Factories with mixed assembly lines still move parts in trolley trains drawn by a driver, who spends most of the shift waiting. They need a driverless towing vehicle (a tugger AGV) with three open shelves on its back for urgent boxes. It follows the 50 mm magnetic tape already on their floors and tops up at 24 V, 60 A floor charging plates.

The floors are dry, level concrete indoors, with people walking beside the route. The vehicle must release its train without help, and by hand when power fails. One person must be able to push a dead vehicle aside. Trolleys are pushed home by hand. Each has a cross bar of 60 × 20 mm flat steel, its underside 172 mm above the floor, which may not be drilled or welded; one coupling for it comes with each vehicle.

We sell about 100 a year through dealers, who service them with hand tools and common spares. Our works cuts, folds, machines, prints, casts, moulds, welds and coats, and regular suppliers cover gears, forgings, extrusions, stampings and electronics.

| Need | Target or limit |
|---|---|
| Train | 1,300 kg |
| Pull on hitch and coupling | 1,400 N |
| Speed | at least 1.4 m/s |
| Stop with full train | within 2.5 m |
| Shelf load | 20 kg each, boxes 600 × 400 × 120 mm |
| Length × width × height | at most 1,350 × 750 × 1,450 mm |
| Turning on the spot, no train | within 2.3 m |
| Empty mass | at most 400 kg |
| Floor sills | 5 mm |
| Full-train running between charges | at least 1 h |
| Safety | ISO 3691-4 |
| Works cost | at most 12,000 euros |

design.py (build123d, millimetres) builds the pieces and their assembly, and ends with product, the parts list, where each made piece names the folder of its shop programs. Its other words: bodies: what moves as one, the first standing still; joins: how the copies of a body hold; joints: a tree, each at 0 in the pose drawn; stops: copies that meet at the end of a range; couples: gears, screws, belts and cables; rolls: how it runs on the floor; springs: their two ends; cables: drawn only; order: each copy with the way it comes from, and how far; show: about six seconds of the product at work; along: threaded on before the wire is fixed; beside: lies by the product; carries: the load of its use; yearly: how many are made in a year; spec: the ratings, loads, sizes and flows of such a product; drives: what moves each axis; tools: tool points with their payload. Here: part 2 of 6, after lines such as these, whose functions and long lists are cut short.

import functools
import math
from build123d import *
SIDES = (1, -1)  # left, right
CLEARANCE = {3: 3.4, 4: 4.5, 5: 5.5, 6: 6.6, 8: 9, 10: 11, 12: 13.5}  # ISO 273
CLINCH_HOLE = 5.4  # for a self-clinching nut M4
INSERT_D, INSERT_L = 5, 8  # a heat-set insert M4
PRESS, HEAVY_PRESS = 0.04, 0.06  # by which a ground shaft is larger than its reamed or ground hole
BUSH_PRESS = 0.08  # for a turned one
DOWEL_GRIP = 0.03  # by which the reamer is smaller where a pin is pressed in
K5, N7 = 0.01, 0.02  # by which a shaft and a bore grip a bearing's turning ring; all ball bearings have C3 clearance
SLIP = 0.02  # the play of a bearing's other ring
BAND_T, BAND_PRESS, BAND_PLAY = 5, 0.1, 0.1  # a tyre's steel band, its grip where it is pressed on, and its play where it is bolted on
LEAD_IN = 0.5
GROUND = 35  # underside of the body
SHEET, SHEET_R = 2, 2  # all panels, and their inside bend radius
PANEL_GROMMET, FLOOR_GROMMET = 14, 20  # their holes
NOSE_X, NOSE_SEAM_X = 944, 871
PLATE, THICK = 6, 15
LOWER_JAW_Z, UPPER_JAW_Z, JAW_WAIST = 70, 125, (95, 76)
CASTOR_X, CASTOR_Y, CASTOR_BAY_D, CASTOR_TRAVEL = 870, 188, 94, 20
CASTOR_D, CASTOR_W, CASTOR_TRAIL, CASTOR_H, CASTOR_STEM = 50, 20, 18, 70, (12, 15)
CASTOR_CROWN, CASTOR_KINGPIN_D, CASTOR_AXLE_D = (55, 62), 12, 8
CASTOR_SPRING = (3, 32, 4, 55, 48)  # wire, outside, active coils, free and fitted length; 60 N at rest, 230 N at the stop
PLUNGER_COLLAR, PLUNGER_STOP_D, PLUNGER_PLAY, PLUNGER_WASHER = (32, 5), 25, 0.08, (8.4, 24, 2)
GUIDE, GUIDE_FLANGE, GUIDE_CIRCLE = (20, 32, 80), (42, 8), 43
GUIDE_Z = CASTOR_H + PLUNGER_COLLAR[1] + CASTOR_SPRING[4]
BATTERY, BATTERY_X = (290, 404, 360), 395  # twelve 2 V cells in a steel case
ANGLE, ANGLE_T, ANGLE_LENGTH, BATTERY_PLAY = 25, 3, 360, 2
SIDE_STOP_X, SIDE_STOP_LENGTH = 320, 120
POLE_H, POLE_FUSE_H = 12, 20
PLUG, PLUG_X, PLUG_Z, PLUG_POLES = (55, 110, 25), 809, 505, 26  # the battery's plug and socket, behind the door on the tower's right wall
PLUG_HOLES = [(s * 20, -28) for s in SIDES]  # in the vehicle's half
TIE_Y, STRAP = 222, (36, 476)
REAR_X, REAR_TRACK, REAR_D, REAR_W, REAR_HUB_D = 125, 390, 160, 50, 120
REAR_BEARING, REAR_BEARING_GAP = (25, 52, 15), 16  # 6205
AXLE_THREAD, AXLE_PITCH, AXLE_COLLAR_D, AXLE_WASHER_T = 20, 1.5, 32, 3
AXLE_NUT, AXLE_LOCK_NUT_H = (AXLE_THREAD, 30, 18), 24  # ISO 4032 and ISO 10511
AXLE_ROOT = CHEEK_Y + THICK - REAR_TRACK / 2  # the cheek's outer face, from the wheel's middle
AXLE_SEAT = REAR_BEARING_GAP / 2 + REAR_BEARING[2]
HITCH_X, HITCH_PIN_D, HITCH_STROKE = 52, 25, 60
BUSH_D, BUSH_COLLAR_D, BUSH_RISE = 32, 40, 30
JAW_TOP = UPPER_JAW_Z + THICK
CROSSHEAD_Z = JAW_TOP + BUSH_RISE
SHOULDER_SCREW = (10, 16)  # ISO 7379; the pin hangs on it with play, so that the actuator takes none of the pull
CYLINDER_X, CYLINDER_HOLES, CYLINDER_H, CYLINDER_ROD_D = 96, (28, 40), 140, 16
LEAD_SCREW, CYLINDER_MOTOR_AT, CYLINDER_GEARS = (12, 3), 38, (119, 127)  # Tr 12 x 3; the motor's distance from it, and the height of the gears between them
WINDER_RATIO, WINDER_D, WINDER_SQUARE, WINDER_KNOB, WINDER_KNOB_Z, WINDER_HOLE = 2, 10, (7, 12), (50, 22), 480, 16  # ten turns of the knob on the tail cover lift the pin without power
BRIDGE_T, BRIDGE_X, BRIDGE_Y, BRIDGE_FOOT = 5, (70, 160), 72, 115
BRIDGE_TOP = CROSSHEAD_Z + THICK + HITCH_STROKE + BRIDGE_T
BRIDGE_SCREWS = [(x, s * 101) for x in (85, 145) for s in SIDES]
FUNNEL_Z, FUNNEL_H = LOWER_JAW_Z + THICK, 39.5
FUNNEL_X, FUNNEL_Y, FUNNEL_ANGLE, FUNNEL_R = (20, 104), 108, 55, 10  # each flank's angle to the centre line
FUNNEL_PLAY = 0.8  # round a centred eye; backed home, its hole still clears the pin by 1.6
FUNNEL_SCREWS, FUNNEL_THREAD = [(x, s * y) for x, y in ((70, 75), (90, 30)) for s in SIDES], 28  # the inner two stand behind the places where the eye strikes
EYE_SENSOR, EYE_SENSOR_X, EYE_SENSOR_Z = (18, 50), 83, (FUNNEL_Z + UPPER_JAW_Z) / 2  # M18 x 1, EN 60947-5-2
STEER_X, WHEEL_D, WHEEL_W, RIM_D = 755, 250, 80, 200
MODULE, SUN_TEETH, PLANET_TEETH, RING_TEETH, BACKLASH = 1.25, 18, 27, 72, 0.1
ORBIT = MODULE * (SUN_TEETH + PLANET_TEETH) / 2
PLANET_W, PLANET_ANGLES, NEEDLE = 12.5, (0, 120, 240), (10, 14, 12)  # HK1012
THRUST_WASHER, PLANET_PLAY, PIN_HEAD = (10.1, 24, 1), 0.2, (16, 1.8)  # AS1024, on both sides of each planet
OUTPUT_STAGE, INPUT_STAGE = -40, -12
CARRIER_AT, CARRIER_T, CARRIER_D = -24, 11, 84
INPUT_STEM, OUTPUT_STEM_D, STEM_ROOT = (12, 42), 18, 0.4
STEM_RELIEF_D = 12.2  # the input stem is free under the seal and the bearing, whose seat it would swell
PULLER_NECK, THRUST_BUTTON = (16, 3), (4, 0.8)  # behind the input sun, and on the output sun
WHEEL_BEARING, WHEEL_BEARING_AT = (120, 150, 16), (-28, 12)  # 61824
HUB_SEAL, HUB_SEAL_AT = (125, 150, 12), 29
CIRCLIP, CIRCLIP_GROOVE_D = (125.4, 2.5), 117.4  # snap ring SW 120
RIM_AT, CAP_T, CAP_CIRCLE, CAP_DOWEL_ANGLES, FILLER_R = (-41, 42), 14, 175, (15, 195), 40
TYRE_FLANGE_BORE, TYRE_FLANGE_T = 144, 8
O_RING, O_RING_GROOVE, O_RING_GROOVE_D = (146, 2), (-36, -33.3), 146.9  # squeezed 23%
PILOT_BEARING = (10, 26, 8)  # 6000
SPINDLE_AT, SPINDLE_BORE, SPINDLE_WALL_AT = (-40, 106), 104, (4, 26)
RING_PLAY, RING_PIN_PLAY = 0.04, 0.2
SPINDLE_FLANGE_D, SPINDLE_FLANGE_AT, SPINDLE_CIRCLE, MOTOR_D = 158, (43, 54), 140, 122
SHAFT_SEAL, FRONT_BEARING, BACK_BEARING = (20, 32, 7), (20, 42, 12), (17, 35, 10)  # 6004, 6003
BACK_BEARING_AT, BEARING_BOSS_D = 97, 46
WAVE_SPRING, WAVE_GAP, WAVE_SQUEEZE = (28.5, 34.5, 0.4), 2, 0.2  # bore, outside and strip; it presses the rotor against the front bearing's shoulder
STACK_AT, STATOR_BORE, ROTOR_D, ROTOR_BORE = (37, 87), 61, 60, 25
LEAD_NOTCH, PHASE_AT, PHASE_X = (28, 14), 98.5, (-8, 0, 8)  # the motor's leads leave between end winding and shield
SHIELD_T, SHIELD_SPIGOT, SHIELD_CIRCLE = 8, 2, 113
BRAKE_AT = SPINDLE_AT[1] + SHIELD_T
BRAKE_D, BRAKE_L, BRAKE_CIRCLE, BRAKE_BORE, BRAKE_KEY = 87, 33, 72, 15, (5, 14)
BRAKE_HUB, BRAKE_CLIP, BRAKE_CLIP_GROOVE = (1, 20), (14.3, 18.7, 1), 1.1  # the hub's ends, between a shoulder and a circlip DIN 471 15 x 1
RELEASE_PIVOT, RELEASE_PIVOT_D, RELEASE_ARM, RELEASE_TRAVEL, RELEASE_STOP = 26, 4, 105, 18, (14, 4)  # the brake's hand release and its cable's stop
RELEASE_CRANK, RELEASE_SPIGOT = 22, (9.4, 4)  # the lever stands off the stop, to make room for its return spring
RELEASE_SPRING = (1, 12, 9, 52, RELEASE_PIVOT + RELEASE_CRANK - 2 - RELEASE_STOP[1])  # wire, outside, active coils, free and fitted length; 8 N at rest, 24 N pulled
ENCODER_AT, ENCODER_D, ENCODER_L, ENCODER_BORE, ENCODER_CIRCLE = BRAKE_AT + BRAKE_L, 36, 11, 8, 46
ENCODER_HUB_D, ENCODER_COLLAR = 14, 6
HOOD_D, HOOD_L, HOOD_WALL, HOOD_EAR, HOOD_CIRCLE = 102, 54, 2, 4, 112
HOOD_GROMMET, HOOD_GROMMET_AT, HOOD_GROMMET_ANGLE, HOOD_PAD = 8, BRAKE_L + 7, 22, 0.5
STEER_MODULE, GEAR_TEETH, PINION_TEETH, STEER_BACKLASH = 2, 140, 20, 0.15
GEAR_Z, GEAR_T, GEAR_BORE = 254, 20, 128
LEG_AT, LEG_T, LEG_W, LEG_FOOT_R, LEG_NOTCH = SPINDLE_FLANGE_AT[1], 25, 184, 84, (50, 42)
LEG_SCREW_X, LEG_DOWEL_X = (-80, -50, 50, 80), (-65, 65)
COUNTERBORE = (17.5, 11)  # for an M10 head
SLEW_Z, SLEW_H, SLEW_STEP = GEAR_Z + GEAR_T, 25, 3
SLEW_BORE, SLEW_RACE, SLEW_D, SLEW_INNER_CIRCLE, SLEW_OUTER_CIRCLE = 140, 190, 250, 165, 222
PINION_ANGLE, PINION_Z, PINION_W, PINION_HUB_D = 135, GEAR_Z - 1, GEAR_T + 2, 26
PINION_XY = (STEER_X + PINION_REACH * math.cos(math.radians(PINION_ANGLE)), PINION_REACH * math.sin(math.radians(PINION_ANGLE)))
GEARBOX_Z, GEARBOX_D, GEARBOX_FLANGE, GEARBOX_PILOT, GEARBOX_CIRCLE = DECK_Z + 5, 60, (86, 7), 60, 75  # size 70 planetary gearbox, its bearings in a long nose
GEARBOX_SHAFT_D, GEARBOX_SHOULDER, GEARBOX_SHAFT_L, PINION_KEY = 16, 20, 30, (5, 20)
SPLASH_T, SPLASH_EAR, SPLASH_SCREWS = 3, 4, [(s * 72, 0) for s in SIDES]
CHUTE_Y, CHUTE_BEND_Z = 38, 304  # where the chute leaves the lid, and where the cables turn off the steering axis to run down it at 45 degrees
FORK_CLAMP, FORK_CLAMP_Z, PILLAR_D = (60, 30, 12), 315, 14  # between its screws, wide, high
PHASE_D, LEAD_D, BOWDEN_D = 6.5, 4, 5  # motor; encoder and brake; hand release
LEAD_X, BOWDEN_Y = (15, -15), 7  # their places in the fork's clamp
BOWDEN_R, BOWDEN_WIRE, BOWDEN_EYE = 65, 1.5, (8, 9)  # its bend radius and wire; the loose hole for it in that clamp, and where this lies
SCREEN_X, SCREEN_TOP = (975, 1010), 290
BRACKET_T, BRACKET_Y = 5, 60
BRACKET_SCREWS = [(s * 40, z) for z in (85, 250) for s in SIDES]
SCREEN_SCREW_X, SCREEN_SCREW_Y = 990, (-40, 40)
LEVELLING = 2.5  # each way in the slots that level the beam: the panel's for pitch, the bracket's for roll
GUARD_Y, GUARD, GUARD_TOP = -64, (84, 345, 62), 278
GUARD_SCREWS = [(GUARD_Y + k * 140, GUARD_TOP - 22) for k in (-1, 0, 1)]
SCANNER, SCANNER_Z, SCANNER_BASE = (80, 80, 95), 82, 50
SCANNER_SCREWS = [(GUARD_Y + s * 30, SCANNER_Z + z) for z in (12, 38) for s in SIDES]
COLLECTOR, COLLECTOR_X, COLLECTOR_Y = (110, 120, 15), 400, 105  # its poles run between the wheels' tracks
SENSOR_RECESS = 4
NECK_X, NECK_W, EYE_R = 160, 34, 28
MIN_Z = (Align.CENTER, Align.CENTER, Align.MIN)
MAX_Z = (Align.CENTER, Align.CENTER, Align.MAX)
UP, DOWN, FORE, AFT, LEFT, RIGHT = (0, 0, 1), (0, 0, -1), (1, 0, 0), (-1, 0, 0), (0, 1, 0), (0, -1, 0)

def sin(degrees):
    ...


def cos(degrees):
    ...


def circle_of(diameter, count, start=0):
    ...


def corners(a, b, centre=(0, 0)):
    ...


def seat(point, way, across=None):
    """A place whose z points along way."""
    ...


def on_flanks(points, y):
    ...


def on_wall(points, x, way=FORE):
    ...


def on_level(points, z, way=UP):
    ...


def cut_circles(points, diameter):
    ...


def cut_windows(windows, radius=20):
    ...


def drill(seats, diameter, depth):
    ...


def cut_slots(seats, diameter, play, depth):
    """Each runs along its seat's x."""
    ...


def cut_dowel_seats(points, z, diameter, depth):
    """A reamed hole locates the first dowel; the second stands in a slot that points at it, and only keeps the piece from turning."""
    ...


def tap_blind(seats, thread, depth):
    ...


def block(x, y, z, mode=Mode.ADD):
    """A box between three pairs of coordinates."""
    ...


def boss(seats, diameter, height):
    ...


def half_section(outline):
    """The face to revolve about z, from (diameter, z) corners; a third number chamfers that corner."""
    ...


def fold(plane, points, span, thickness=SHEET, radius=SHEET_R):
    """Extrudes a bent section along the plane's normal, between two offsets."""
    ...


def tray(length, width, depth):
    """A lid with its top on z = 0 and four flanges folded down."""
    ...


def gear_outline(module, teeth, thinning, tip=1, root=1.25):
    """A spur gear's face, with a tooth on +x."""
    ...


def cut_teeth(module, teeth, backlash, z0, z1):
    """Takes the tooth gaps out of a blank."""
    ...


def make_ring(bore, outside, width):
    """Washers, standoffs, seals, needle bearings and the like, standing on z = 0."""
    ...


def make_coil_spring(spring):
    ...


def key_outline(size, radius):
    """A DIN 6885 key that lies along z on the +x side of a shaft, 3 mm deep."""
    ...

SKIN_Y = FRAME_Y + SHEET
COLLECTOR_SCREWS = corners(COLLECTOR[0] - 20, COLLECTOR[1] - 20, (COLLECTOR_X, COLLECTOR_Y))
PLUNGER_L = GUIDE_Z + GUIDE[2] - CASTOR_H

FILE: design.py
PLUNGER_THREADS = (CASTOR_STEM[1] + 3, 17)  # below and on top


def make_castor_plunger():
    """The spring sits on its collar. At the end of the travel its shoulder meets the guide, and the castor catches the vehicle."""
    (collar, t), d, stop, c = PLUNGER_COLLAR, GUIDE[0] - PLUNGER_PLAY, GUIDE_Z - CASTOR_TRAVEL - CASTOR_H, LEAD_IN
    with BuildPart() as part:
        revolve(half_section([(0, 0), (collar, 0, c), (collar, t), (PLUNGER_STOP_D, t), (PLUNGER_STOP_D, stop, c), (d, stop), (d, PLUNGER_L, 1), (0, PLUNGER_L)]), Axis.Z)
        tap_blind([seat((0, 0, 0), DOWN)], CASTOR_STEM[0], PLUNGER_THREADS[0])
        tap_blind([Pos(0, 0, PLUNGER_L)], 8, PLUNGER_THREADS[1])
    return part.part


def make_castor_spring():
    return make_coil_spring(CASTOR_SPRING)


def make_castor_head():
    """Stem, hexagon, upper race and kingpin; the floor is z = 0."""
    (z0, z1), (d, length), pin = CASTOR_CROWN, CASTOR_STEM, CASTOR_KINGPIN_D
    with BuildPart() as part:
        revolve(half_section([(0, z0 - 2.5), (18, z0 - 2.5, 1), (18, z0 - 0.1), (pin, z0 - 0.1), (pin, z1), (36, z1), (36, z1 + 3, 1.5), (d, z1 + 3),
                              (d, CASTOR_H + length, 1), (0, CASTOR_H + length)]), Axis.Z)
        with BuildSketch(Plane.XY.offset(z1 + 3)):
            RegularPolygon(9.5, 6, major_radius=False)
        extrude(amount=CASTOR_H - z1 - 3)
    return part.part


CASTOR_AXLE = seat((-CASTOR_TRAIL, 0, CASTOR_D / 2), LEFT, FORE)


def make_castor_fork():
    (z0, z1), inside = CASTOR_CROWN, CASTOR_W / 2 + 1
    with BuildPart() as part:
        revolve(half_section([(CASTOR_KINGPIN_D + 0.1, z0), (40, z0), (40, z1, 2), (CASTOR_KINGPIN_D + 0.1, z1)]), Axis.Z)
        for s in SIDES:
            with BuildSketch(Plane.XZ.offset(s * (inside + 1))) as leg:
                Polygon((-14, z0), (-CASTOR_TRAIL - 10, CASTOR_D / 2 - 8), (4 - CASTOR_TRAIL, CASTOR_D / 2 - 8), (14, z0), align=None)
                fillet(leg.vertices().group_by(Axis.Y)[0], 6)
            extrude(amount=1, both=True)
        with Locations(CASTOR_AXLE):
            Cylinder(CASTOR_AXLE_D / 2, 2 * (inside + 4))
    return part.part


def make_castor_wheel():
    bore, w, hub = CASTOR_AXLE_D + 0.1, CASTOR_W / 2, CASTOR_W / 2 + 0.9
    with BuildPart() as part:
        revolve(half_section([(bore, -hub), (14, -hub), (14, -w), (CASTOR_D, -w), (CASTOR_D, w), (14, w), (14, hub), (bore, hub)]), Axis.Z)
        fillet(part.edges().filter_by(GeomType.CIRCLE).group_by(SortBy.RADIUS)[-1], 3)
    return part.part


# ================================================================ Battery


def make_angle(length):
    with BuildPart() as part:
        with BuildSketch():
            Polygon((0, 0), (ANGLE, 0), (ANGLE, ANGLE_T), (ANGLE_T, ANGLE_T), (ANGLE_T, ANGLE), (0, ANGLE), align=None)
        extrude(amount=length / 2, both=True)
    return part.part


def make_battery_angle():
    return make_angle(ANGLE_LENGTH)


def make_battery_stop():
    return make_angle(SIDE_STOP_LENGTH)


def make_battery_strap():
    with BuildPart() as part:
        with BuildSketch():
            RectangleRounded(*STRAP, 8)
            cut_circles([(0, s * TIE_Y) for s in SIDES], CLEARANCE[6])
        extrude(amount=PLATE)
    return part.part


BATTERY_POLES = [(120, 165), (120, -165)]  # plus, minus
POLE_SEATS = on_level(BATTERY_POLES, BATTERY[2] + POLE_H)
CELL_X, CELL_DROP = [47 * (k - 2.5) for k in range(6)], 24


def make_battery():
    length, width, height = BATTERY
    with BuildPart() as part:
        Box(length, width, height, align=MIN_Z)
        with Locations(*[(x, s * 99, height) for x in CELL_X for s in SIDES]):
            Box(43, 192, CELL_DROP, align=MAX_Z, mode=Mode.SUBTRACT)
        boss(on_level([(x, s * 99) for x in CELL_X for s in SIDES], height - CELL_DROP), 28, 18)
        for k, x in enumerate(CELL_X[1:]):
            for s in SIDES:
                y = s * (165 if k % 2 else 35)
                block((x - 58, x + 11), (y - 11, y + 11), (height - CELL_DROP, height - 4))
        boss(on_level(BATTERY_POLES, height - CELL_DROP), 20, CELL_DROP + POLE_H)
        drill(POLE_SEATS, 8, 14)
        drill(on_flanks([(x, height - CELL_DROP / 2) for x in CELL_X[2:4]], width / 2), 14, 8)  # for the hoist's hooks
    return part.part


def make_pole_fuse():
    with BuildPart() as part:
        with BuildSketch():
            RectangleRounded(22, 22, 3)
        extrude(amount=POLE_FUSE_H)
        boss([seat((0, 0, 0), DOWN)], 8, 11)
    return part.part


def make_battery_plug():
    """The battery's half, toward +y, is pulled by its grip."""
    width, length, height = PLUG
    with BuildPart() as part:
        with BuildSketch(Plane.XZ):
            RectangleRounded(width, height, 4, align=(Align.CENTER, Align.MIN))
        extrude(amount=length / 2, both=True)
        with Locations((0, 0, height)):
            Box(width, 2, 1.5, align=MAX_Z, mode=Mode.SUBTRACT)
        with BuildSketch(Plane.XY.offset(height)):
            with Locations((0, length / 3)):
                SlotOverall(width - 10, 10)
        extrude(amount=16)
        drill(on_level(PLUG_HOLES, height), CLEARANCE[5], height)
    return part.part


# ================================================================ Rear wheels and hitch


def make_rear_hub():
    w, gap, bore = REAR_W / 2, REAR_BEARING_GAP / 2, REAR_BEARING[1] - N7
    with BuildPart() as part:
        revolve(half_section([(bore, -w - 2, 1), (REAR_HUB_D + 4, -w - 2, LEAD_IN), (REAR_HUB_D + 4, -w), (REAR_HUB_D, -w), (REAR_HUB_D, w, 1), (bore, w, 1), (bore, gap), (bore - 6, gap), (bore - 6, -gap), (bore, -gap)]), Axis.Z)
    return part.part


AXLE_ENDS = (AXLE_ROOT - THICK - AXLE_LOCK_NUT_H - 3, AXLE_SEAT + AXLE_WASHER_T + AXLE_NUT[2] + 3)
AXLE_RELIEFS = [(AXLE_ROOT - 4, AXLE_ROOT), (AXLE_SEAT - 0.5, AXLE_SEAT + AXLE_WASHER_T - 0.5)]


def make_rear_axle():
    d, relief, seat_d = AXLE_THREAD, AXLE_THREAD - 2.4, REAR_BEARING[0]
    (a0, a1), (b0, b1) = AXLE_RELIEFS
    with BuildPart() as part:
        revolve(half_section([(0, AXLE_ENDS[0]), (d, AXLE_ENDS[0], 1.2), (d, a0), (relief, a0), (relief, a1), (AXLE_COLLAR_D, a1, LEAD_IN), (AXLE_COLLAR_D, -AXLE_SEAT, LEAD_IN),
                              (seat_d, -AXLE_SEAT), (seat_d, b0, LEAD_IN), (relief, b0), (relief, b1), (d, b1), (d, AXLE_ENDS[1], 1.2), (0, AXLE_ENDS[1])]), Axis.Z)
    return part.part


def make_rear_spacer():
    bore, w = REAR_BEARING[0] + 0.2, REAR_BEARING_GAP / 2
    with BuildPart() as part:
        revolve(half_section([(bore, -w, LEAD_IN), (AXLE_COLLAR_D, -w, LEAD_IN), (AXLE_COLLAR_D, w, LEAD_IN), (bore, w, LEAD_IN)]), Axis.Z)
    return part.part


def make_hitch_bush():
    d = BUSH_D + BUSH_PRESS
    with BuildPart() as part:
        revolve(half_section([(HITCH_PIN_D, -THICK, 1), (d, -THICK, LEAD_IN), (d, 0), (BUSH_COLLAR_D, 0), (BUSH_COLLAR_D, BUSH_RISE, LEAD_IN), (HITCH_PIN_D, BUSH_RISE, 1)]), Axis.Z)
    return part.part


HITCH_PIN_TOP = CROSSHEAD_Z + THICK - SHOULDER_SCREW[1]
HITCH_PIN_L = HITCH_PIN_TOP - UPPER_JAW_Z + HITCH_STROKE  # lifted, its tip is flush with the upper jaw
HITCH_PIN_PLAY, HITCH_PIN_THREAD = 0.25, 16  # the bushes close a little when they are pressed in


def make_hitch_pin():
    d = HITCH_PIN_D - HITCH_PIN_PLAY
    with BuildPart() as part:
        revolve(half_section([(0, -HITCH_PIN_L), (d - 7, -HITCH_PIN_L), (d, 6 - HITCH_PIN_L), (d, 0, LEAD_IN), (0, 0)]), Axis.Z)
        tap_blind([Location()], 8, HITCH_PIN_THREAD)
    return part.part


def make_crosshead():
    reach = CYLINDER_X - HITCH_X
    with BuildPart() as part:
        with BuildSketch():
            with Locations((reach / 2, 0)):
                SlotCenterToCenter(reach, 32)
            cut_circles([(0, 0)], CLEARANCE[SHOULDER_SCREW[0]])
            cut_circles([(reach, 0)], CLEARANCE[8])
        extrude(amount=THICK)
    return part.part


def make_hitch_funnel():
    """Its flanks lead the eye in from either side, and stop it under the pin."""
    (x0, x1), apex = FUNNEL_X, HITCH_X + (EYE_R + FUNNEL_PLAY) / sin(FUNNEL_ANGLE)
    mouth = (apex - x0) * sin(FUNNEL_ANGLE) / cos(FUNNEL_ANGLE)
    with BuildPart() as part:
        with BuildSketch() as sketch:
            Polygon((x0, -FUNNEL_Y), (x1, -FUNNEL_Y), (x1, FUNNEL_Y), (x0, FUNNEL_Y), (x0, mouth), (apex, 0), (x0, -mouth), align=None)
            fillet([v for v in sketch.vertices() if abs(v.Y) < 1 or v.X == x1], FUNNEL_R)
        extrude(amount=FUNNEL_H)
        tap_blind(on_level(FUNNEL_SCREWS, 0, DOWN), 8, FUNNEL_THREAD)
        drill([seat((x1, 0, EYE_SENSOR_Z - FUNNEL_Z), FORE)], EYE_SENSOR[0], x1 - HITCH_X)
    return part.part


CYLINDER_SCREWS = corners(CYLINDER_HOLES[0], CYLINDER_HOLES[1] + 20, (CYLINDER_X, 0))


def make_hitch_bridge():
    right = [(BRIDGE_FOOT, JAW_TOP + BRIDGE_T), (BRIDGE_Y, JAW_TOP + BRIDGE_T), (BRIDGE_Y, BRIDGE_TOP)]
    with BuildPart() as part:
        fold(Plane.YZ, right + [(-y, z) for y, z in reversed(right)], BRIDGE_X, BRIDGE_T, BRIDGE_T)
        drill(on_level(BRIDGE_SCREWS, JAW_TOP + BRIDGE_T), CLEARANCE[6], BRIDGE_T)
        drill(on_level([(CYLINDER_X, 0)], BRIDGE_TOP), CYLINDER_ROD_D + 4, BRIDGE_T)
        drill(on_level(CYLINDER_SCREWS, BRIDGE_TOP), 5, BRIDGE_T)
    return part.part


GEAR_CASE_Z = CYLINDER_H - 30
SCREW_GEAR_D = 2 * CYLINDER_MOTOR_AT / (1 + WINDER_RATIO)
WINDER_TOP = WINDER_KNOB_Z - BRIDGE_TOP  # the shoulder under the knob


def make_hitch_cylinder():
    """Screw tube on a flange, with its motor beside it. The neck on the gear case guides the hand spindle."""
    (g0, g1), at, neck = CYLINDER_GEARS, CYLINDER_MOTOR_AT, 50
    with BuildPart() as part:
        with BuildSketch():
            RectangleRounded(40, 72, 5)
        extrude(amount=6)
        boss([Location()], 34, GEAR_CASE_Z)
        boss([Pos(at, 0, 30)], 38, GEAR_CASE_Z - 30)
        with BuildSketch(Plane.XY.offset(GEAR_CASE_Z)):
            with Locations((at / 2, 0)):
                SlotCenterToCenter(at, 40)
            with Locations((at, 0)):
                Circle(WINDER_RATIO * SCREW_GEAR_D / 2 + 3)
        extrude(amount=CYLINDER_H - GEAR_CASE_Z)
        boss([Pos(at, 0, CYLINDER_H)], WINDER_D + 8, neck)
        drill([Pos(0, 0, CYLINDER_H - 35)], CYLINDER_ROD_D + 0.1, CYLINDER_H - 35)
        drill([Pos(0, 0, g1)], LEAD_SCREW[0] + 0.1, g1)
        drill([Pos(at, 0, CYLINDER_H + neck)], WINDER_D + 0.1, CYLINDER_H + neck - g1)
        for x, d in ((0, SCREW_GEAR_D), (at, WINDER_RATIO * SCREW_GEAR_D)):
            drill([Pos(x, 0, g1 + 0.1)], d + 1, g1 - g0 + 0.2)
        drill(on_level([(x - CYLINDER_X, y) for x, y in CYLINDER_SCREWS], 6), CLEARANCE[5], 6)
    return part.part


def make_hitch_rod():
    length = HITCH_STROKE + 45
    with BuildPart() as part:
        Cylinder(CYLINDER_ROD_D / 2, length, align=MIN_Z)
        drill([seat((0, 0, 0), DOWN)], 8, 20)
        drill([Pos(0, 0, length)], LEAD_SCREW[0] + 0.1, HITCH_STROKE + 20)
    return part.part


def make_hitch_screw():
    (g0, g1), d, gear, end = CYLINDER_GEARS, LEAD_SCREW[0], SCREW_GEAR_D - 0.2, 24
    with BuildPart() as part:
        revolve(half_section([(0, end), (d, end, 1), (d, g0), (gear, g0), (gear, g1), (0, g1)]), Axis.Z)
    return part.part


def make_hitch_spindle():
    (g0, g1), gear = CYLINDER_GEARS, WINDER_RATIO * SCREW_GEAR_D - 0.2
    with BuildPart() as part:
        revolve(half_section([(0, g0), (gear, g0), (gear, g1), (WINDER_D, g1), (WINDER_D, WINDER_TOP), (0, WINDER_TOP)]), Axis.Z)
        with Locations((0, 0, WINDER_TOP)):
            Box(WINDER_SQUARE[0], *WINDER_SQUARE, align=MIN_Z)
        drill([Pos(0, 0, WINDER_TOP + WINDER_SQUARE[1])], 4, 10)
    return part.part


def make_hitch_knob():
    """Round and smooth, because it turns with the motor."""
    (d, height), (square, depth) = WINDER_KNOB, WINDER_SQUARE
    with BuildPart() as part:
        revolve(half_section([(CLEARANCE[4], 0), (22, 0), (26, 6), (d, 8), (d, height), (9, height), (9, depth + 3), (CLEARANCE[4], depth + 3)]), Axis.Z)
        fillet(part.edges().filter_by(GeomType.CIRCLE).group_by(SortBy.RADIUS)[-1], 4)
        Box(square + 0.1, square + 0.1, depth + 0.3, align=MIN_Z, mode=Mode.SUBTRACT)
    return part.part


# ================================================================ Scanner and floor sensors

SCREEN_SEATS = [seat((SCREEN_SCREW_X, y, z), way, FORE) for z, way in ((SCREEN_TOP, UP), (GROUND, DOWN)) for y in SCREEN_SCREW_Y]
BRACKET_MIDDLE_Z = sum(z for _, z in BRACKET_SCREWS) / len(BRACKET_SCREWS)
BRACKET_SEATS = [seat((NOSE_X + BRACKET_T, y, z), FORE, (0, BRACKET_MIDDLE_Z - z, y)) for y, z in BRACKET_SCREWS]
GUARD_CABLE_HOLE = (SCREEN_X[1] + 15, GUARD_Y + 36)
SCREEN_PLACE = seat((SCREEN_X[1], 0, (GROUND + SCREEN_TOP) / 2), FORE, LEFT)
GUARD_PLACE = Pos(SCREEN_X[1] + GUARD[0] / 2, GUARD_Y, GUARD_TOP)


def seen_from(place, seats):
    return [place.inverse() * s for s in seats]


def make_scanner_bracket():
    x, z0, z1 = SCREEN_X[1] - 7, GROUND + SHEET, SCREEN_TOP - SHEET
    with BuildPart() as part:
        fold(Plane.XZ, [(x, z1), (NOSE_X, z1), (NOSE_X, z0), (x, z0)], (-BRACKET_Y, BRACKET_Y), BRACKET_T, BRACKET_T)
        cut_slots(BRACKET_SEATS, CLEARANCE[6], LEVELLING, BRACKET_T)
        drill(SCREEN_SEATS, 5, SHEET + BRACKET_T)
    return part.part


def make_scanner_panel():
    with BuildPart() as part:
        tray(2 * SKIN_Y, SCREEN_TOP - GROUND, SCREEN_X[1] - SCREEN_X[0])
        cut_slots(seen_from(SCREEN_PLACE, SCREEN_SEATS), CLEARANCE[5], LEVELLING, SHEET)
        drill(seen_from(SCREEN_PLACE, on_wall(SCANNER_SCREWS, SCREEN_X[1])), CLEARANCE[5], SHEET)
        drill(seen_from(SCREEN_PLACE, on_wall(GUARD_SCREWS, SCREEN_X[1])), CLEARANCE[4], SHEET)
    return part.part


def make_scanner_guard():
    with BuildPart() as part:
        tray(*GUARD)
        drill(seen_from(GUARD_PLACE, on_wall(GUARD_SCREWS, SCREEN_X[1], AFT)), CLINCH_HOLE, SHEET)
        drill(seen_from(GUARD_PLACE, on_level([GUARD_CABLE_HOLE], GUARD_TOP)), PANEL_GROMMET, SHEET)
    return part.part


def make_scanner():
    """Its back lies on x = 0; the beam leaves the cone 150 mm above the floor."""
    depth, width, height = SCANNER
    with BuildPart() as part:
        with BuildSketch() as sketch:
            Rectangle(depth, width, align=(Align.MIN, Align.CENTER))
            fillet(sketch.vertices().group_by(Axis.X)[-1], 30)
        extrude(amount=SCANNER_BASE)
        with Locations((depth - width / 2, 0, SCANNER_BASE)):
            Cone(28, 36, height - SCANNER_BASE - 10, align=MIN_Z)
        boss([Pos(depth - width / 2, 0, height - 10)], 74, 10)
        drill(on_wall([(y - GUARD_Y, z - SCANNER_Z) for y, z in SCANNER_SCREWS], 0, AFT), 5, 12)
    return part.part

def make_floor_sensor(size, holes):
    """A potted block that hangs under z = 0."""
    with BuildPart() as part:
        with BuildSketch():
            RectangleRounded(size[0], size[1], 4)
        extrude(amount=-size[2])
        drill(on_level(holes, 0), CLEARANCE[5], size[2])
        drill(on_level(holes, -size[2], DOWN), 9.5, SENSOR_RECESS)
    return part.part


def make_collector():
    with BuildPart() as part:
        add(make_floor_sensor(COLLECTOR, [(x - COLLECTOR_X, y - COLLECTOR_Y) for x, y in COLLECTOR_SCREWS]))
        for s in SIDES:
            with BuildSketch(Plane.XZ.offset(s * 24)):
                with Locations((0, -COLLECTOR[2] - 5)):
                    Trapezoid(80, 10, 40, rotation=180)
            extrude(amount=11, both=True)
    return part.part


def make_horn():
    with BuildPart() as part:
        revolve(half_section([(0, -12), (8, -12), (8, 0), (24, 0), (24, 10), (56, 14), (56, 34, 4), (0, 34)]), Axis.Z)
    return part.part


# ================================================================ Hub drive

SPINDLE_SCREWS = circle_of(SPINDLE_CIRCLE, 6)
SHIELD_SCREWS = circle_of(SHIELD_CIRCLE, 4, 45)
HOOD_SCREWS = circle_of(HOOD_CIRCLE, 2)
BRAKE_SCREWS = circle_of(BRAKE_CIRCLE, 3, 90)
ENCODER_SCREWS = circle_of(ENCODER_CIRCLE, 2)
CAP_SCREWS = circle_of(CAP_CIRCLE, 6)
TYRE_SCREWS = circle_of(CAP_CIRCLE, 6, 30)
CAP_DOWELS = [(CAP_CIRCLE / 2 * cos(a), CAP_CIRCLE / 2 * sin(a)) for a in CAP_DOWEL_ANGLES]
PLANET_PINS = circle_of(2 * ORBIT, len(PLANET_ANGLES))
RING_PIN, RING_PIN_AT = (5, 10), -4
RING_PIN_SEATS = [seat((s * (WHEEL_BEARING[0] / 2 - 0.5), 0, RING_PIN_AT), (s, 0, 0)) for s in SIDES]
CIRCLIP_GROOVE = (WHEEL_BEARING_AT[0] - CIRCLIP[1] - 0.15, WHEEL_BEARING_AT[0])
SLEEVE_AT = (WHEEL_BEARING_AT[0] + WHEEL_BEARING[2], WHEEL_BEARING_AT[1])
FRONT_BEARING_AT = SPINDLE_WALL_AT[1] - FRONT_BEARING[2]
WAVE_AT = BACK_BEARING_AT + BACK_BEARING[2]
NOTCH_AT = SPINDLE_AT[1] - LEAD_NOTCH[1]
CAP_AT = RIM_AT[0] - CAP_T
TYRE_FLANGE_AT = CAP_AT - TYRE_FLANGE_T
PLANET_ROOM = PLANET_W + 2 * THRUST_WASHER[2] + PLANET_PLAY  # under a pin's head
BRAKE_KEY_AT = BRAKE_AT + 10
BRAKE_HUB_AT = (BRAKE_AT + BRAKE_HUB[0], BRAKE_AT + BRAKE_HUB[1])
BRAKE_GROOVE_AT = (BRAKE_HUB_AT[1], BRAKE_HUB_AT[1] + BRAKE_CLIP_GROOVE)


def make_spindle():
    """Gear case on one side of its wall, motor case on the other; the wheel runs on its outside."""
    (z0, z1), (w0, w1), (f0, f1), (g0, g1) = SPINDLE_AT, SPINDLE_WALL_AT, SPINDLE_FLANGE_AT, CIRCLIP_GROOVE
    d, shoulder, seal_end, c = WHEEL_BEARING[0], WHEEL_BEARING_AT[1] + WHEEL_BEARING[2], w0 + SHAFT_SEAL[2], LEAD_IN
    outside = [(d, z0, c), (d, g0), (CIRCLIP_GROOVE_D, g0), (CIRCLIP_GROOVE_D, g1), (d, g1), (d, shoulder), (HUB_SEAL[0], shoulder, 1), (HUB_SEAL[0], f0),
               (SPINDLE_FLANGE_D, f0, c), (SPINDLE_FLANGE_D, f1, c), (MOTOR_D - 0.2, f1), (MOTOR_D - 0.2, z1, c)]
    inside = [(SPINDLE_BORE, z1, c), (SPINDLE_BORE, STACK_AT[0]), (SPINDLE_BORE - 3, STACK_AT[0]), (SPINDLE_BORE - 3, w1), (FRONT_BEARING[1] + SLIP, w1, c),
              (FRONT_BEARING[1] + SLIP, FRONT_BEARING_AT), (SHAFT_SEAL[1] - 2, FRONT_BEARING_AT), (SHAFT_SEAL[1] - 2, seal_end), (SHAFT_SEAL[1], seal_end),
              (SHAFT_SEAL[1], w0, c), (SPINDLE_BORE, w0), (SPINDLE_BORE, z0, c)]
    with BuildPart() as part:
        revolve(half_section(outside + inside), Axis.Z)
        drill(on_level(SPINDLE_SCREWS, f1), 8, f1 - f0)
        tap_blind(on_level(SHIELD_SCREWS, z1), 5, 10)
        block((-LEAD_NOTCH[0] / 2, LEAD_NOTCH[0] / 2), (-MOTOR_D, 0), (NOTCH_AT, z1), Mode.SUBTRACT)
        drill([s * Pos(0, 0, 1) for s in RING_PIN_SEATS], RING_PIN[0] - DOWEL_GRIP, RING_PIN[1])
    return part.part


def make_ring_gear():
    """It slides in with retaining compound, and is turned until the two pins that take the torque enter."""
    z0, z1, d = SPINDLE_AT[0], SPINDLE_WALL_AT[0], SPINDLE_BORE - RING_PLAY
    with BuildPart() as part:
        revolve(half_section([(0, z0), (d, z0, LEAD_IN), (d, z1, 1), (0, z1)]), Axis.Z)
        extrude(Plane.XY.offset(z0) * ring_bore(), amount=z1 - z0, dir=UP, mode=Mode.SUBTRACT)
        drill(RING_PIN_SEATS, RING_PIN[0] + RING_PIN_PLAY, RING_PIN[1] + RING_PIN_PLAY)
    return part.part


def ring_bore():
    return gear_outline(MODULE, RING_TEETH, -BACKLASH, tip=1.25, root=0.8)


def make_planet():
    d, bore = MODULE * (PLANET_TEETH + 2), NEEDLE[1] - N7
    with BuildPart() as part:
        revolve(half_section([(bore, 0, LEAD_IN), (d, 0), (d, PLANET_W), (bore, PLANET_W, LEAD_IN)]), Axis.Z)
        cut_teeth(MODULE, PLANET_TEETH, BACKLASH, 0, PLANET_W)
    return part.part


def make_planet_pin(plate):
    """Pressed in until its end is flush with the plate's back; its head then keeps the planet on."""
    d, top = NEEDLE[0], plate + PLANET_ROOM
    with BuildPart() as part:
        revolve(half_section([(0, 0), (d, 0, LEAD_IN), (d, top), (PIN_HEAD[0], top), (PIN_HEAD[0], top + PIN_HEAD[1], LEAD_IN), (0, top + PIN_HEAD[1])]), Axis.Z)
    return part.part


def make_carrier_pin():
    return make_planet_pin(CARRIER_T)


def make_cap_pin():
    return make_planet_pin(CAP_T)


SUN_D = MODULE * (SUN_TEETH + 2)
INPUT_SUN_AT = (INPUT_STAGE, SPINDLE_WALL_AT[0] - PULLER_NECK[1])
OUTPUT_SUN_AT = (RIM_AT[0] + LEAD_IN, CARRIER_AT)


def make_input_sun():
    """Its stem is pressed into the motor shaft; a puller grips it behind the teeth."""
    (z0, z1), d, root = INPUT_SUN_AT, INPUT_STEM[0] + PRESS, SPINDLE_WALL_AT[0]
    with BuildPart() as part:
        revolve(half_section([(0, z0), (SUN_D, z0), (SUN_D, z1), (PULLER_NECK[0], z1, LEAD_IN), (PULLER_NECK[0], root), (d, root, STEM_ROOT),
                              (d, root + INPUT_STEM[1], LEAD_IN), (0, root + INPUT_STEM[1])]), Axis.Z)
        cut_teeth(MODULE, SUN_TEETH, BACKLASH, z0, z1)
    return part.part


def make_output_sun():
    """Pressed into the carrier. Its pilot slides into the hub cap's bearing, and its hardened button runs on the input sun's face."""
    (z0, z1), d, pilot, end = OUTPUT_SUN_AT, OUTPUT_STEM_D + HEAVY_PRESS, PILOT_BEARING[0] - SLIP, RIM_AT[0] - PILOT_BEARING[2]
    top, (button, rise) = z1 + CARRIER_T, THRUST_BUTTON
    with BuildPart() as part:
        revolve(half_section([(0, end), (pilot, end, LEAD_IN), (pilot, RIM_AT[0], STEM_ROOT), (pilot + 4, RIM_AT[0]), (pilot + 5, z0), (SUN_D, z0), (SUN_D, z1),
                              (d, z1, STEM_ROOT), (d, top, LEAD_IN), (button + 2 * rise, top), (button, top + rise), (0, top + rise)]), Axis.Z)
        cut_teeth(MODULE, SUN_TEETH, BACKLASH, z0, z1)
    return part.part


def make_carrier():
    with BuildPart() as part:
        revolve(half_section([(OUTPUT_STEM_D, 0, LEAD_IN), (CARRIER_D, 0, LEAD_IN), (CARRIER_D, CARRIER_T, LEAD_IN), (OUTPUT_STEM_D, CARRIER_T, LEAD_IN)]), Axis.Z)
        drill(on_level(PLANET_PINS, CARRIER_T), NEEDLE[0] - DOWEL_GRIP, CARRIER_T)
    return part.part


def make_rim():
    (z0, z1), bore, c = RIM_AT, WHEEL_BEARING[1] - N7, LEAD_IN
    s0, s1 = SLEEVE_AT
    with BuildPart() as part:
        revolve(half_section([(bore, z0, 1), (RIM_D, z0, 1), (RIM_D, z1, c), (bore, z1, 1),
                              (bore, s1), (bore - 7, s1), (bore - 7, s0), (bore, s0)]), Axis.Z)
        tap_blind(on_level(CAP_SCREWS, z0, DOWN), 8, 14)
        drill(on_level(CAP_DOWELS, z0, DOWN), 8 - DOWEL_GRIP, 14)
    return part.part


def make_drive_tyre_band():
    """It slides over the rim and is bolted to the hub cap, so that the gear case stays shut when the tyre is changed."""
    inside, outside, z0, z1 = RIM_D + BAND_PLAY, RIM_D + 2 * BAND_T, TYRE_FLANGE_AT, WHEEL_W / 2
    with BuildPart() as part:
        revolve(half_section([(TYRE_FLANGE_BORE, z0, 1), (outside, z0, 3), (outside, z1), (inside, z1, 1), (inside, CAP_AT), (TYRE_FLANGE_BORE, CAP_AT)]), Axis.Z)
        drill(on_level(TYRE_SCREWS, CAP_AT), CLEARANCE[8], TYRE_FLANGE_T)
        drill(on_level(CAP_SCREWS, CAP_AT), 15, TYRE_FLANGE_T)
    return part.part


def make_hub_cap():
    """The output stage's carrier. Its spigot holds the outer wheel bearing, and seals in the rim."""
    z, top, spigot, pocket, c = RIM_AT[0], WHEEL_BEARING_AT[0] - 0.1, WHEEL_BEARING[1] - 0.15, RIM_AT[0] - PILOT_BEARING[2], LEAD_IN
    (g0, g1), lip = O_RING_GROOVE, WHEEL_BEARING[1] - 7
    with BuildPart() as part:
        revolve(half_section([(0, CAP_AT), (RIM_D - 1, CAP_AT, 2), (RIM_D - 1, z, c), (spigot, z), (spigot, g0), (O_RING_GROOVE_D, g0), (O_RING_GROOVE_D, g1), (spigot, g1),
                              (spigot, top, c), (lip, top), (lip - 6, top - 3), (lip - 6, z),
                              (PILOT_BEARING[1] - N7 / 2, z, c), (PILOT_BEARING[1] - N7 / 2, pocket), (20, pocket), (20, pocket - 1.5), (0, pocket - 1.5)]), Axis.Z)
        drill(on_level(CAP_SCREWS, z), CLEARANCE[8], CAP_T)
        drill(on_level(TYRE_SCREWS, z), 8, CAP_T)
        cut_dowel_seats(CAP_DOWELS, z, 8, CAP_T)
        drill(on_level(PLANET_PINS, z), NEEDLE[0] - DOWEL_GRIP, CAP_T)
        drill(on_level([(0, -FILLER_R)], z), 6, CAP_T)
    return part.part


def make_bearing_sleeve():
    """It spaces the wheel bearings' inner rings, and covers the ring gear's pins."""
    (z0, z1), bore, d = SLEEVE_AT, WHEEL_BEARING[0] + 0.2, WHEEL_BEARING[0] + 9
    with BuildPart() as part:
        revolve(half_section([(bore, z0, LEAD_IN), (d, z0, LEAD_IN), (d, z1, LEAD_IN), (bore, z1, LEAD_IN)]), Axis.Z)
    return part.part


def make_circlip():
    with BuildPart() as part:
        with BuildSketch():
            Circle(CIRCLIP[0] / 2)
            Circle(CIRCLIP_GROOVE_D / 2, mode=Mode.SUBTRACT)
            Rectangle(10, CIRCLIP[0], align=(Align.CENTER, Align.MAX), mode=Mode.SUBTRACT)
        extrude(amount=CIRCLIP[1])
    return part.part


def make_motor_shaft():
    """The back bearing's seat runs on as a shoulder for the brake's hub, which a circlip holds against it."""
    z0, z1, (g0, g1), end, c = SPINDLE_WALL_AT[0], BRAKE_HUB_AT[0], BRAKE_GROOVE_AT, ENCODER_AT + ENCODER_L + ENCODER_COLLAR, LEAD_IN
    front, back, tail, core, collar = FRONT_BEARING[0] + K5, BACK_BEARING[0] + K5, ENCODER_BORE, ROTOR_BORE + HEAVY_PRESS, FRONT_BEARING[0] + 7
    with BuildPart() as part:
        revolve(half_section([(STEM_RELIEF_D, z0, c), (front, z0, c), (front, SPINDLE_WALL_AT[1]), (collar, SPINDLE_WALL_AT[1]), (collar, STACK_AT[0]),
                              (core, STACK_AT[0]), (core, STACK_AT[1] + 1, c), (22, STACK_AT[1] + 1), (22, BACK_BEARING_AT), (back, BACK_BEARING_AT),
                              (back, z1, 0.3), (BRAKE_BORE, z1), (BRAKE_BORE, g0), (BRAKE_CLIP[0], g0), (BRAKE_CLIP[0], g1), (BRAKE_BORE, g1),
                              (BRAKE_BORE, ENCODER_AT - 2, c), (tail, ENCODER_AT - 2), (tail, end, c), (0, end),
                              (0, z0 + INPUT_STEM[1] + 4), (INPUT_STEM[0], z0 + INPUT_STEM[1] + 4), (INPUT_STEM[0], SPINDLE_WALL_AT[1]), (STEM_RELIEF_D, SPINDLE_WALL_AT[1])]), Axis.Z)
        extrude(Pos(0, 0, BRAKE_KEY_AT) * key_outline(BRAKE_KEY, BRAKE_BORE / 2), amount=BRAKE_KEY[0], mode=Mode.SUBTRACT)
    return part.part


def make_stator():
    """A stack with twelve slots and its end windings."""
    (z0, z1), d = STACK_AT, SPINDLE_BORE + HEAVY_PRESS
    with BuildPart() as part:
        revolve(half_section([(STATOR_BORE, z0), (66, z0), (66, z0 - 9, 3), (92, z0 - 9, 3), (92, z0), (d, z0), (d, z1),
                              (92, z1), (92, z1 + 8, 3), (66, z1 + 8, 3), (66, z1), (STATOR_BORE, z1)]), Axis.Z)
        with BuildSketch(Plane.XY.offset(z0)):
            with PolarLocations(STATOR_BORE / 2, 12):
                Rectangle(4, 2.5)
        extrude(amount=z1 - z0, mode=Mode.SUBTRACT)
    return part.part


def make_end_shield():
    """The back bearing slides in it, against a wave spring."""
    z0, z1, spigot, bore, floor, c = SPINDLE_AT[1], BRAKE_AT, SPINDLE_BORE - 0.05, BACK_BEARING[1] + SLIP, WAVE_AT + WAVE_GAP, LEAD_IN
    with BuildPart() as part:
        revolve(half_section([(bore, BACK_BEARING_AT, c), (BEARING_BOSS_D, BACK_BEARING_AT, c), (BEARING_BOSS_D, z0 - SHIELD_SPIGOT), (spigot, z0 - SHIELD_SPIGOT, c), (spigot, z0),
                              (MOTOR_D, z0), (MOTOR_D, z1, c), (28, z1, c), (28, floor), (bore, floor)]), Axis.Z)
        drill(on_level(SHIELD_SCREWS, z1), CLEARANCE[5], SHIELD_T)
        drill(on_level(BRAKE_SCREWS + HOOD_SCREWS, z1), 4, SHIELD_T + SHIELD_SPIGOT)
    return part.part


def make_brake():
    """Friction plate, armature with its switch, springs and coil, with the release lever's pivots and the stop for its cable."""
    width, thickness = RELEASE_STOP
    with BuildPart() as part:
        revolve(half_section([(28, 0), (BRAKE_D, 0), (BRAKE_D, 2), (BRAKE_D - 6, 2), (BRAKE_D - 6, 9), (BRAKE_D, 9), (BRAKE_D, BRAKE_L, 1), (24.2, BRAKE_L),
                              (24.2, 9), (62, 9), (62, 2), (28, 2)]), Axis.Z)
        boss([seat((s * (BRAKE_D / 2 - 1), 0, RELEASE_PIVOT), (s, 0, 0)) for s in SIDES], RELEASE_PIVOT_D, 4)
        block((-width / 2, width / 2), (-RELEASE_ARM - width / 2, 4 - BRAKE_D / 2), (0, thickness))
        boss([Pos(0, -RELEASE_ARM, thickness)], *RELEASE_SPIGOT)
        drill([seat((0, -RELEASE_ARM, 0), DOWN)], BOWDEN_D + 0.1, thickness)
        drill([Pos(0, -RELEASE_ARM, thickness + RELEASE_SPIGOT[1])], BOWDEN_WIRE + 1.5, RELEASE_SPIGOT[1])
        block((-10, 10), (BRAKE_D / 2 - 2, BRAKE_D / 2 + 4), (10, 20))
        drill(on_level(BRAKE_SCREWS, BRAKE_L), CLEARANCE[4], BRAKE_L)
        drill(on_level(ENCODER_SCREWS, BRAKE_L), 3, 8)
    return part.part


def make_release_lever():
    """A stirrup over the brake, drawn about its pivots, -y up. Tipped toward the motor, it draws the armature off."""
    inside = BRAKE_D / 2 + 0.8
    with BuildPart() as part:
        with BuildSketch():
            with Locations((0, -2)):
                Circle(inside + 2)
                Circle(inside, mode=Mode.SUBTRACT)
            with Locations((0, 5)):
                Rectangle(2 * BRAKE_D, BRAKE_D, align=(Align.CENTER, Align.MIN), mode=Mode.SUBTRACT)
        extrude(amount=4, both=True)
        fold(Plane.YZ, [(-RELEASE_ARM, RELEASE_CRANK - 2), (-88, RELEASE_CRANK - 2), (-60, -2), (-inside - 3, -2)], (-4, 4), 4, 4)
        boss([Pos(0, -RELEASE_ARM, RELEASE_CRANK - 2)], RELEASE_STOP[0], 4)
        boss([seat((0, -RELEASE_ARM, RELEASE_CRANK - 2), DOWN)], *RELEASE_SPIGOT)
        drill([Pos(0, -RELEASE_ARM, RELEASE_CRANK + 2)], BOWDEN_WIRE + 1.5, RELEASE_SPIGOT[1] + 4)
        drill([seat((BRAKE_D, 0, 0), FORE)], RELEASE_PIVOT_D + 0.1, 2 * BRAKE_D)
    return part.part


def make_release_spring():
    return make_coil_spring(RELEASE_SPRING)


def make_brake_disc():
    z0, z1 = BRAKE_HUB
    with BuildPart() as part:
        revolve(half_section([(BRAKE_BORE, z0), (24, z0), (24, 2.1), (60, 2.1), (60, 8.9), (24, 8.9), (24, z1), (BRAKE_BORE, z1)]), Axis.Z)
        block((0, BRAKE_BORE / 2 + 2.3), (-BRAKE_KEY[0] / 2, BRAKE_KEY[0] / 2), (0, z1), Mode.SUBTRACT)
    return part.part


def make_brake_circlip():
    bore, outside, thickness = BRAKE_CLIP
    lugs = [(-9, s * 2.6) for s in SIDES]
    with BuildPart() as part:
        with BuildSketch():
            Circle(outside / 2)
            with Locations(*lugs):
                Circle(1.7)
            cut_circles([(0, 0)], bore)
            cut_circles(lugs, 1.7)
            Rectangle(outside, 1.6, align=(Align.MAX, Align.CENTER), mode=Mode.SUBTRACT)
        extrude(amount=thickness)
    return part.part


def make_encoder():
    with BuildPart() as part:
        with BuildSketch():
            SlotCenterToCenter(ENCODER_CIRCLE, 9)
            cut_circles(ENCODER_SCREWS, CLEARANCE[3])
        extrude(amount=2)
        boss([Location()], ENCODER_D, ENCODER_L)
        drill([Pos(0, 0, ENCODER_L)], ENCODER_HUB_D + 0.1, ENCODER_L)
    return part.part


ENCODER_SET_SEAT = seat((ENCODER_HUB_D / 2, 0, ENCODER_L + ENCODER_COLLAR / 2), FORE)


def make_encoder_hub():
    with BuildPart() as part:
        add(make_ring(ENCODER_BORE + 0.02, ENCODER_HUB_D, ENCODER_L + ENCODER_COLLAR))
        drill([ENCODER_SET_SEAT], 3, ENCODER_HUB_D / 2)
    return part.part


HOOD_GROMMET_SEATS = [Rot(0, 0, s * HOOD_GROMMET_ANGLE) * seat((0, -HOOD_D / 2 - HOOD_PAD, HOOD_GROMMET_AT), RIGHT, FORE) for s in SIDES]  # encoder, brake


def make_brake_hood():
    """The release lever comes out through its slot."""
    slot = RELEASE_STOP[0] / 2 + 0.5
    with BuildPart() as part:
        boss([Location()], HOOD_D, HOOD_L)
        fillet(part.edges().sort_by(Axis.Z)[-1], 6)
        offset(amount=-HOOD_WALL, openings=part.faces().sort_by(Axis.Z)[0])
        boss([s * Pos(0, 0, -HOOD_WALL) for s in HOOD_GROMMET_SEATS], HOOD_GROMMET + 6, HOOD_WALL)
        with BuildSketch():
            SlotCenterToCenter(HOOD_CIRCLE, 10)
            Circle(HOOD_D / 2 - HOOD_WALL, mode=Mode.SUBTRACT)
            cut_circles(HOOD_SCREWS, CLEARANCE[4])
        extrude(amount=HOOD_EAR)
        block((-slot, slot), (-HOOD_D, 0), (0, RELEASE_PIVOT + 4), Mode.SUBTRACT)
        drill(HOOD_GROMMET_SEATS, HOOD_GROMMET, HOOD_WALL)
        drill([s * Pos(0, 0, -HOOD_WALL) for s in HOOD_GROMMET_SEATS], HOOD_GROMMET + 4, HOOD_WALL)
    return part.part


def make_motor_grommet():
    """Its lips sit astride the floor of the spindle's notch, and the end shield squeezes it round the three leads."""
    (width, height), inside, outside = LEAD_NOTCH, SPINDLE_BORE - 4, MOTOR_D + 4
    top, under_spigot = height + 1.5, height - SHIELD_SPIGOT
    with BuildPart() as part:
        revolve(half_section([(inside, -2), (SPINDLE_BORE, -2), (SPINDLE_BORE, 0), (MOTOR_D, 0), (MOTOR_D, -2), (outside, -2), (outside, top),
                              (SPINDLE_BORE, top), (SPINDLE_BORE, under_spigot), (inside, under_spigot)]), Axis.Z)
        block((-width / 2, width / 2), (-outside, 0), (-2, top), Mode.INTERSECT)
        drill([seat((x, -outside / 2, PHASE_AT - NOTCH_AT), RIGHT) for x in PHASE_X], PHASE_D, width)
    return part.part


# ================================================================ Steering

LEG_Y = LEG_AT + LEG_T / 2
LEG_TOP = GEAR_Z - WHEEL_D / 2  # above the wheel's axis
LEG_DOWELS = [(x, LEG_Y) for x in LEG_DOWEL_X]
SLEW_INNER_SCREWS = circle_of(SLEW_INNER_CIRCLE, 8, 22.5)
SLEW_OUTER_SCREWS = circle_of(SLEW_OUTER_CIRCLE, 8, 22.5)
SLEW_DOWELS = circle_of(SLEW_OUTER_CIRCLE, 2)
STOP_XY_ON_RING = (-SLEW_INNER_CIRCLE / 2, 0)
GEARBOX_SCREWS = circle_of(GEARBOX_CIRCLE, 4)
PINION_L = GEARBOX_Z - GEARBOX_SHOULDER - PINION_Z
PINION_KEY_AT = -GEARBOX_SHOULDER - GEARBOX_SHAFT_L / 2
KEYWAY_RISE = 2.3


def make_fork_leg():
    """Drawn about the wheel's axis, -y up. The leads pass through the notch."""
    with BuildPart() as part:
        with BuildSketch():
            with BuildLine():
                foot = CenterArc((0, 0), LEG_FOOT_R, 0, 180)
                Polyline(foot @ 1, (-LEG_W / 2, -LEG_TOP + 40), (-LEG_W / 2, -LEG_TOP), (LEG_W / 2, -LEG_TOP), (LEG_W / 2, -LEG_TOP + 40), foot @ 0)
            make_face()
            cut_windows([(0, -LEG_TOP, LEG_NOTCH[0], 2 * LEG_NOTCH[1])], 14)
            cut_circles([(0, 0)], MOTOR_D)
            cut_circles(SPINDLE_SCREWS, CLEARANCE[8])
        extrude(amount=LEG_T)
        tap_blind([seat((x, -LEG_TOP, LEG_T / 2), RIGHT) for x in LEG_SCREW_X], 10, 19)
        drill([seat((x, -LEG_TOP, LEG_T / 2), RIGHT) for x in LEG_DOWEL_X], 6 - DOWEL_GRIP, 12)
    return part.part


def make_steering_gear():
    """Also the turntable; its spigot centres it in the slewing ring."""
    d, spigot, c = STEER_MODULE * (GEAR_TEETH + 2), SLEW_BORE - 0.05, LEAD_IN
    with BuildPart() as part:
        revolve(half_section([(GEAR_BORE, 0, 2), (d, 0), (d, GEAR_T), (spigot, GEAR_T), (spigot, GEAR_T + SLEW_STEP, c), (GEAR_BORE, GEAR_T + SLEW_STEP, 1)]), Axis.Z)
        drill(on_level(SLEW_INNER_SCREWS, GEAR_T), 10, GEAR_T)
        drill(on_level([(x, LEG_Y) for x in LEG_SCREW_X], GEAR_T), CLEARANCE[10], GEAR_T)
        drill(on_level([(x, LEG_Y) for x in LEG_SCREW_X], GEAR_T), *COUNTERBORE)
        cut_dowel_seats(LEG_DOWELS, GEAR_T, 6, GEAR_T)
        tap_blind(on_level(SPLASH_SCREWS, 0, DOWN), 4, 10)
        cut_teeth(STEER_MODULE, GEAR_TEETH, STEER_BACKLASH, 0, GEAR_T)
    return part.part


FORK_CLAMP_SCREWS = [(s * FORK_CLAMP[0] / 2, 0) for s in SIDES]


def make_splash_lid():
    """It shuts the gear's bore over the tyre. Its chute leads the cables past the tyre into the leg's notch, and its pillar carries their clamp."""
    half, end = LEG_NOTCH[0] / 2, LEG_AT - 0.3
    with BuildPart() as part:
        boss([Pos(0, 0, GEAR_Z)], GEAR_BORE - 0.6, SPLASH_T)
        with BuildSketch(Plane.XY.offset(GEAR_Z)):
            with Locations(*[(x - math.copysign(7, x), y) for x, y in SPLASH_SCREWS]):
                SlotCenterToCenter(14, 14)
            cut_circles(SPLASH_SCREWS, CLEARANCE[4])
        extrude(amount=-SPLASH_EAR)
        with BuildSketch(Plane.YZ):
            Polygon((CHUTE_Y, GEAR_Z), (end, GEAR_Z + CHUTE_Y - end), (end, GEAR_Z), align=None)
        extrude(amount=half + SPLASH_T, both=True)
        with BuildSketch(Plane.YZ):
            y, z, reach = CHUTE_Y + 1, GEAR_Z + SPLASH_T, GEAR_BORE / 2 - CHUTE_Y
            Polygon((y, z), (y + reach, z - reach), (y + reach, z), align=None)
        extrude(amount=half, both=True, mode=Mode.SUBTRACT)
        with BuildSketch(Plane.XY.offset(FORK_CLAMP_Z)):
            SlotCenterToCenter(FORK_CLAMP[0], PILLAR_D)
            with Locations((0, SPLASH_T)):
                Rectangle(FORK_CLAMP[0] - PILLAR_D, PILLAR_D, mode=Mode.SUBTRACT)
        extrude(amount=GEAR_Z + SPLASH_T - FORK_CLAMP_Z)
        drill(on_level(FORK_CLAMP_SCREWS, FORK_CLAMP_Z), INSERT_D, INSERT_L + 2)
    return part.part


def make_fork_clamp():
    """It holds the five leads on the steering axis; the Bowden cable turns loosely in it."""
    pitch, width, height = FORK_CLAMP
    with BuildPart() as part:
        with BuildSketch():
            SlotCenterToCenter(pitch, width)
            cut_circles(FORK_CLAMP_SCREWS, CLEARANCE[4])
            cut_circles([(x, 0) for x in PHASE_X], PHASE_D)
            cut_circles([(x, 0) for x in LEAD_X], LEAD_D)
            cut_circles([(0, BOWDEN_EYE[1])], BOWDEN_EYE[0])
        extrude(amount=height)
    return part.part


def make_pinion():
    d, bore, c = STEER_MODULE * (PINION_TEETH + 2), GEARBOX_SHAFT_D, LEAD_IN
    with BuildPart() as part:
        revolve(half_section([(bore, 0, c), (d, 0), (d, PINION_W), (PINION_HUB_D, PINION_W), (PINION_HUB_D, PINION_L, c), (bore, PINION_L, c)]), Axis.Z)
        block((0, bore / 2 + KEYWAY_RISE), (-PINION_KEY[0] / 2, PINION_KEY[0] / 2), (0, PINION_L), Mode.SUBTRACT)
        cut_teeth(STEER_MODULE, PINION_TEETH, STEER_BACKLASH, 0, PINION_W)
    return part.part


def make_slew_inner():
    h = SLEW_H - SLEW_STEP
    with BuildPart() as part:
        revolve(half_section([(SLEW_BORE, 0, 1), (SLEW_RACE, 0), (SLEW_RACE, 8), (SLEW_RACE + 8, 12), (SLEW_RACE, 16), (SLEW_RACE, h), (SLEW_BORE, h, 1)]), Axis.Z)
        drill(on_level(SLEW_INNER_SCREWS, h), CLEARANCE[10], h)
        drill(on_level(SLEW_INNER_SCREWS, h), *COUNTERBORE)
        drill(on_level([STOP_XY_ON_RING], h), 8, 16)
    return part.part


def make_slew_outer():
    """It is ordered with its two dowel holes reamed for a press fit."""
    race = SLEW_RACE + 0.1
    with BuildPart() as part:
        revolve(half_section([(race, SLEW_STEP), (SLEW_D, SLEW_STEP, 1), (SLEW_D, SLEW_H, 1), (race, SLEW_H), (race, 16), (race + 8, 12), (race, 8)]), Axis.Z)
        drill(on_level(SLEW_OUTER_SCREWS, SLEW_H), 10, SLEW_H - SLEW_STEP)
        drill(on_level(SLEW_DOWELS, SLEW_H), 8 - DOWEL_GRIP, 12)
    return part.part


def about_steering(points):
    return [(x - STEER_X, y) for x, y in points]


PINION_ON_DECK = about_steering([PINION_XY])[0]
GEARBOX_POCKET_D = GEARBOX_FLANGE[0] + 2
FLASHER_WAY = (120, -95)
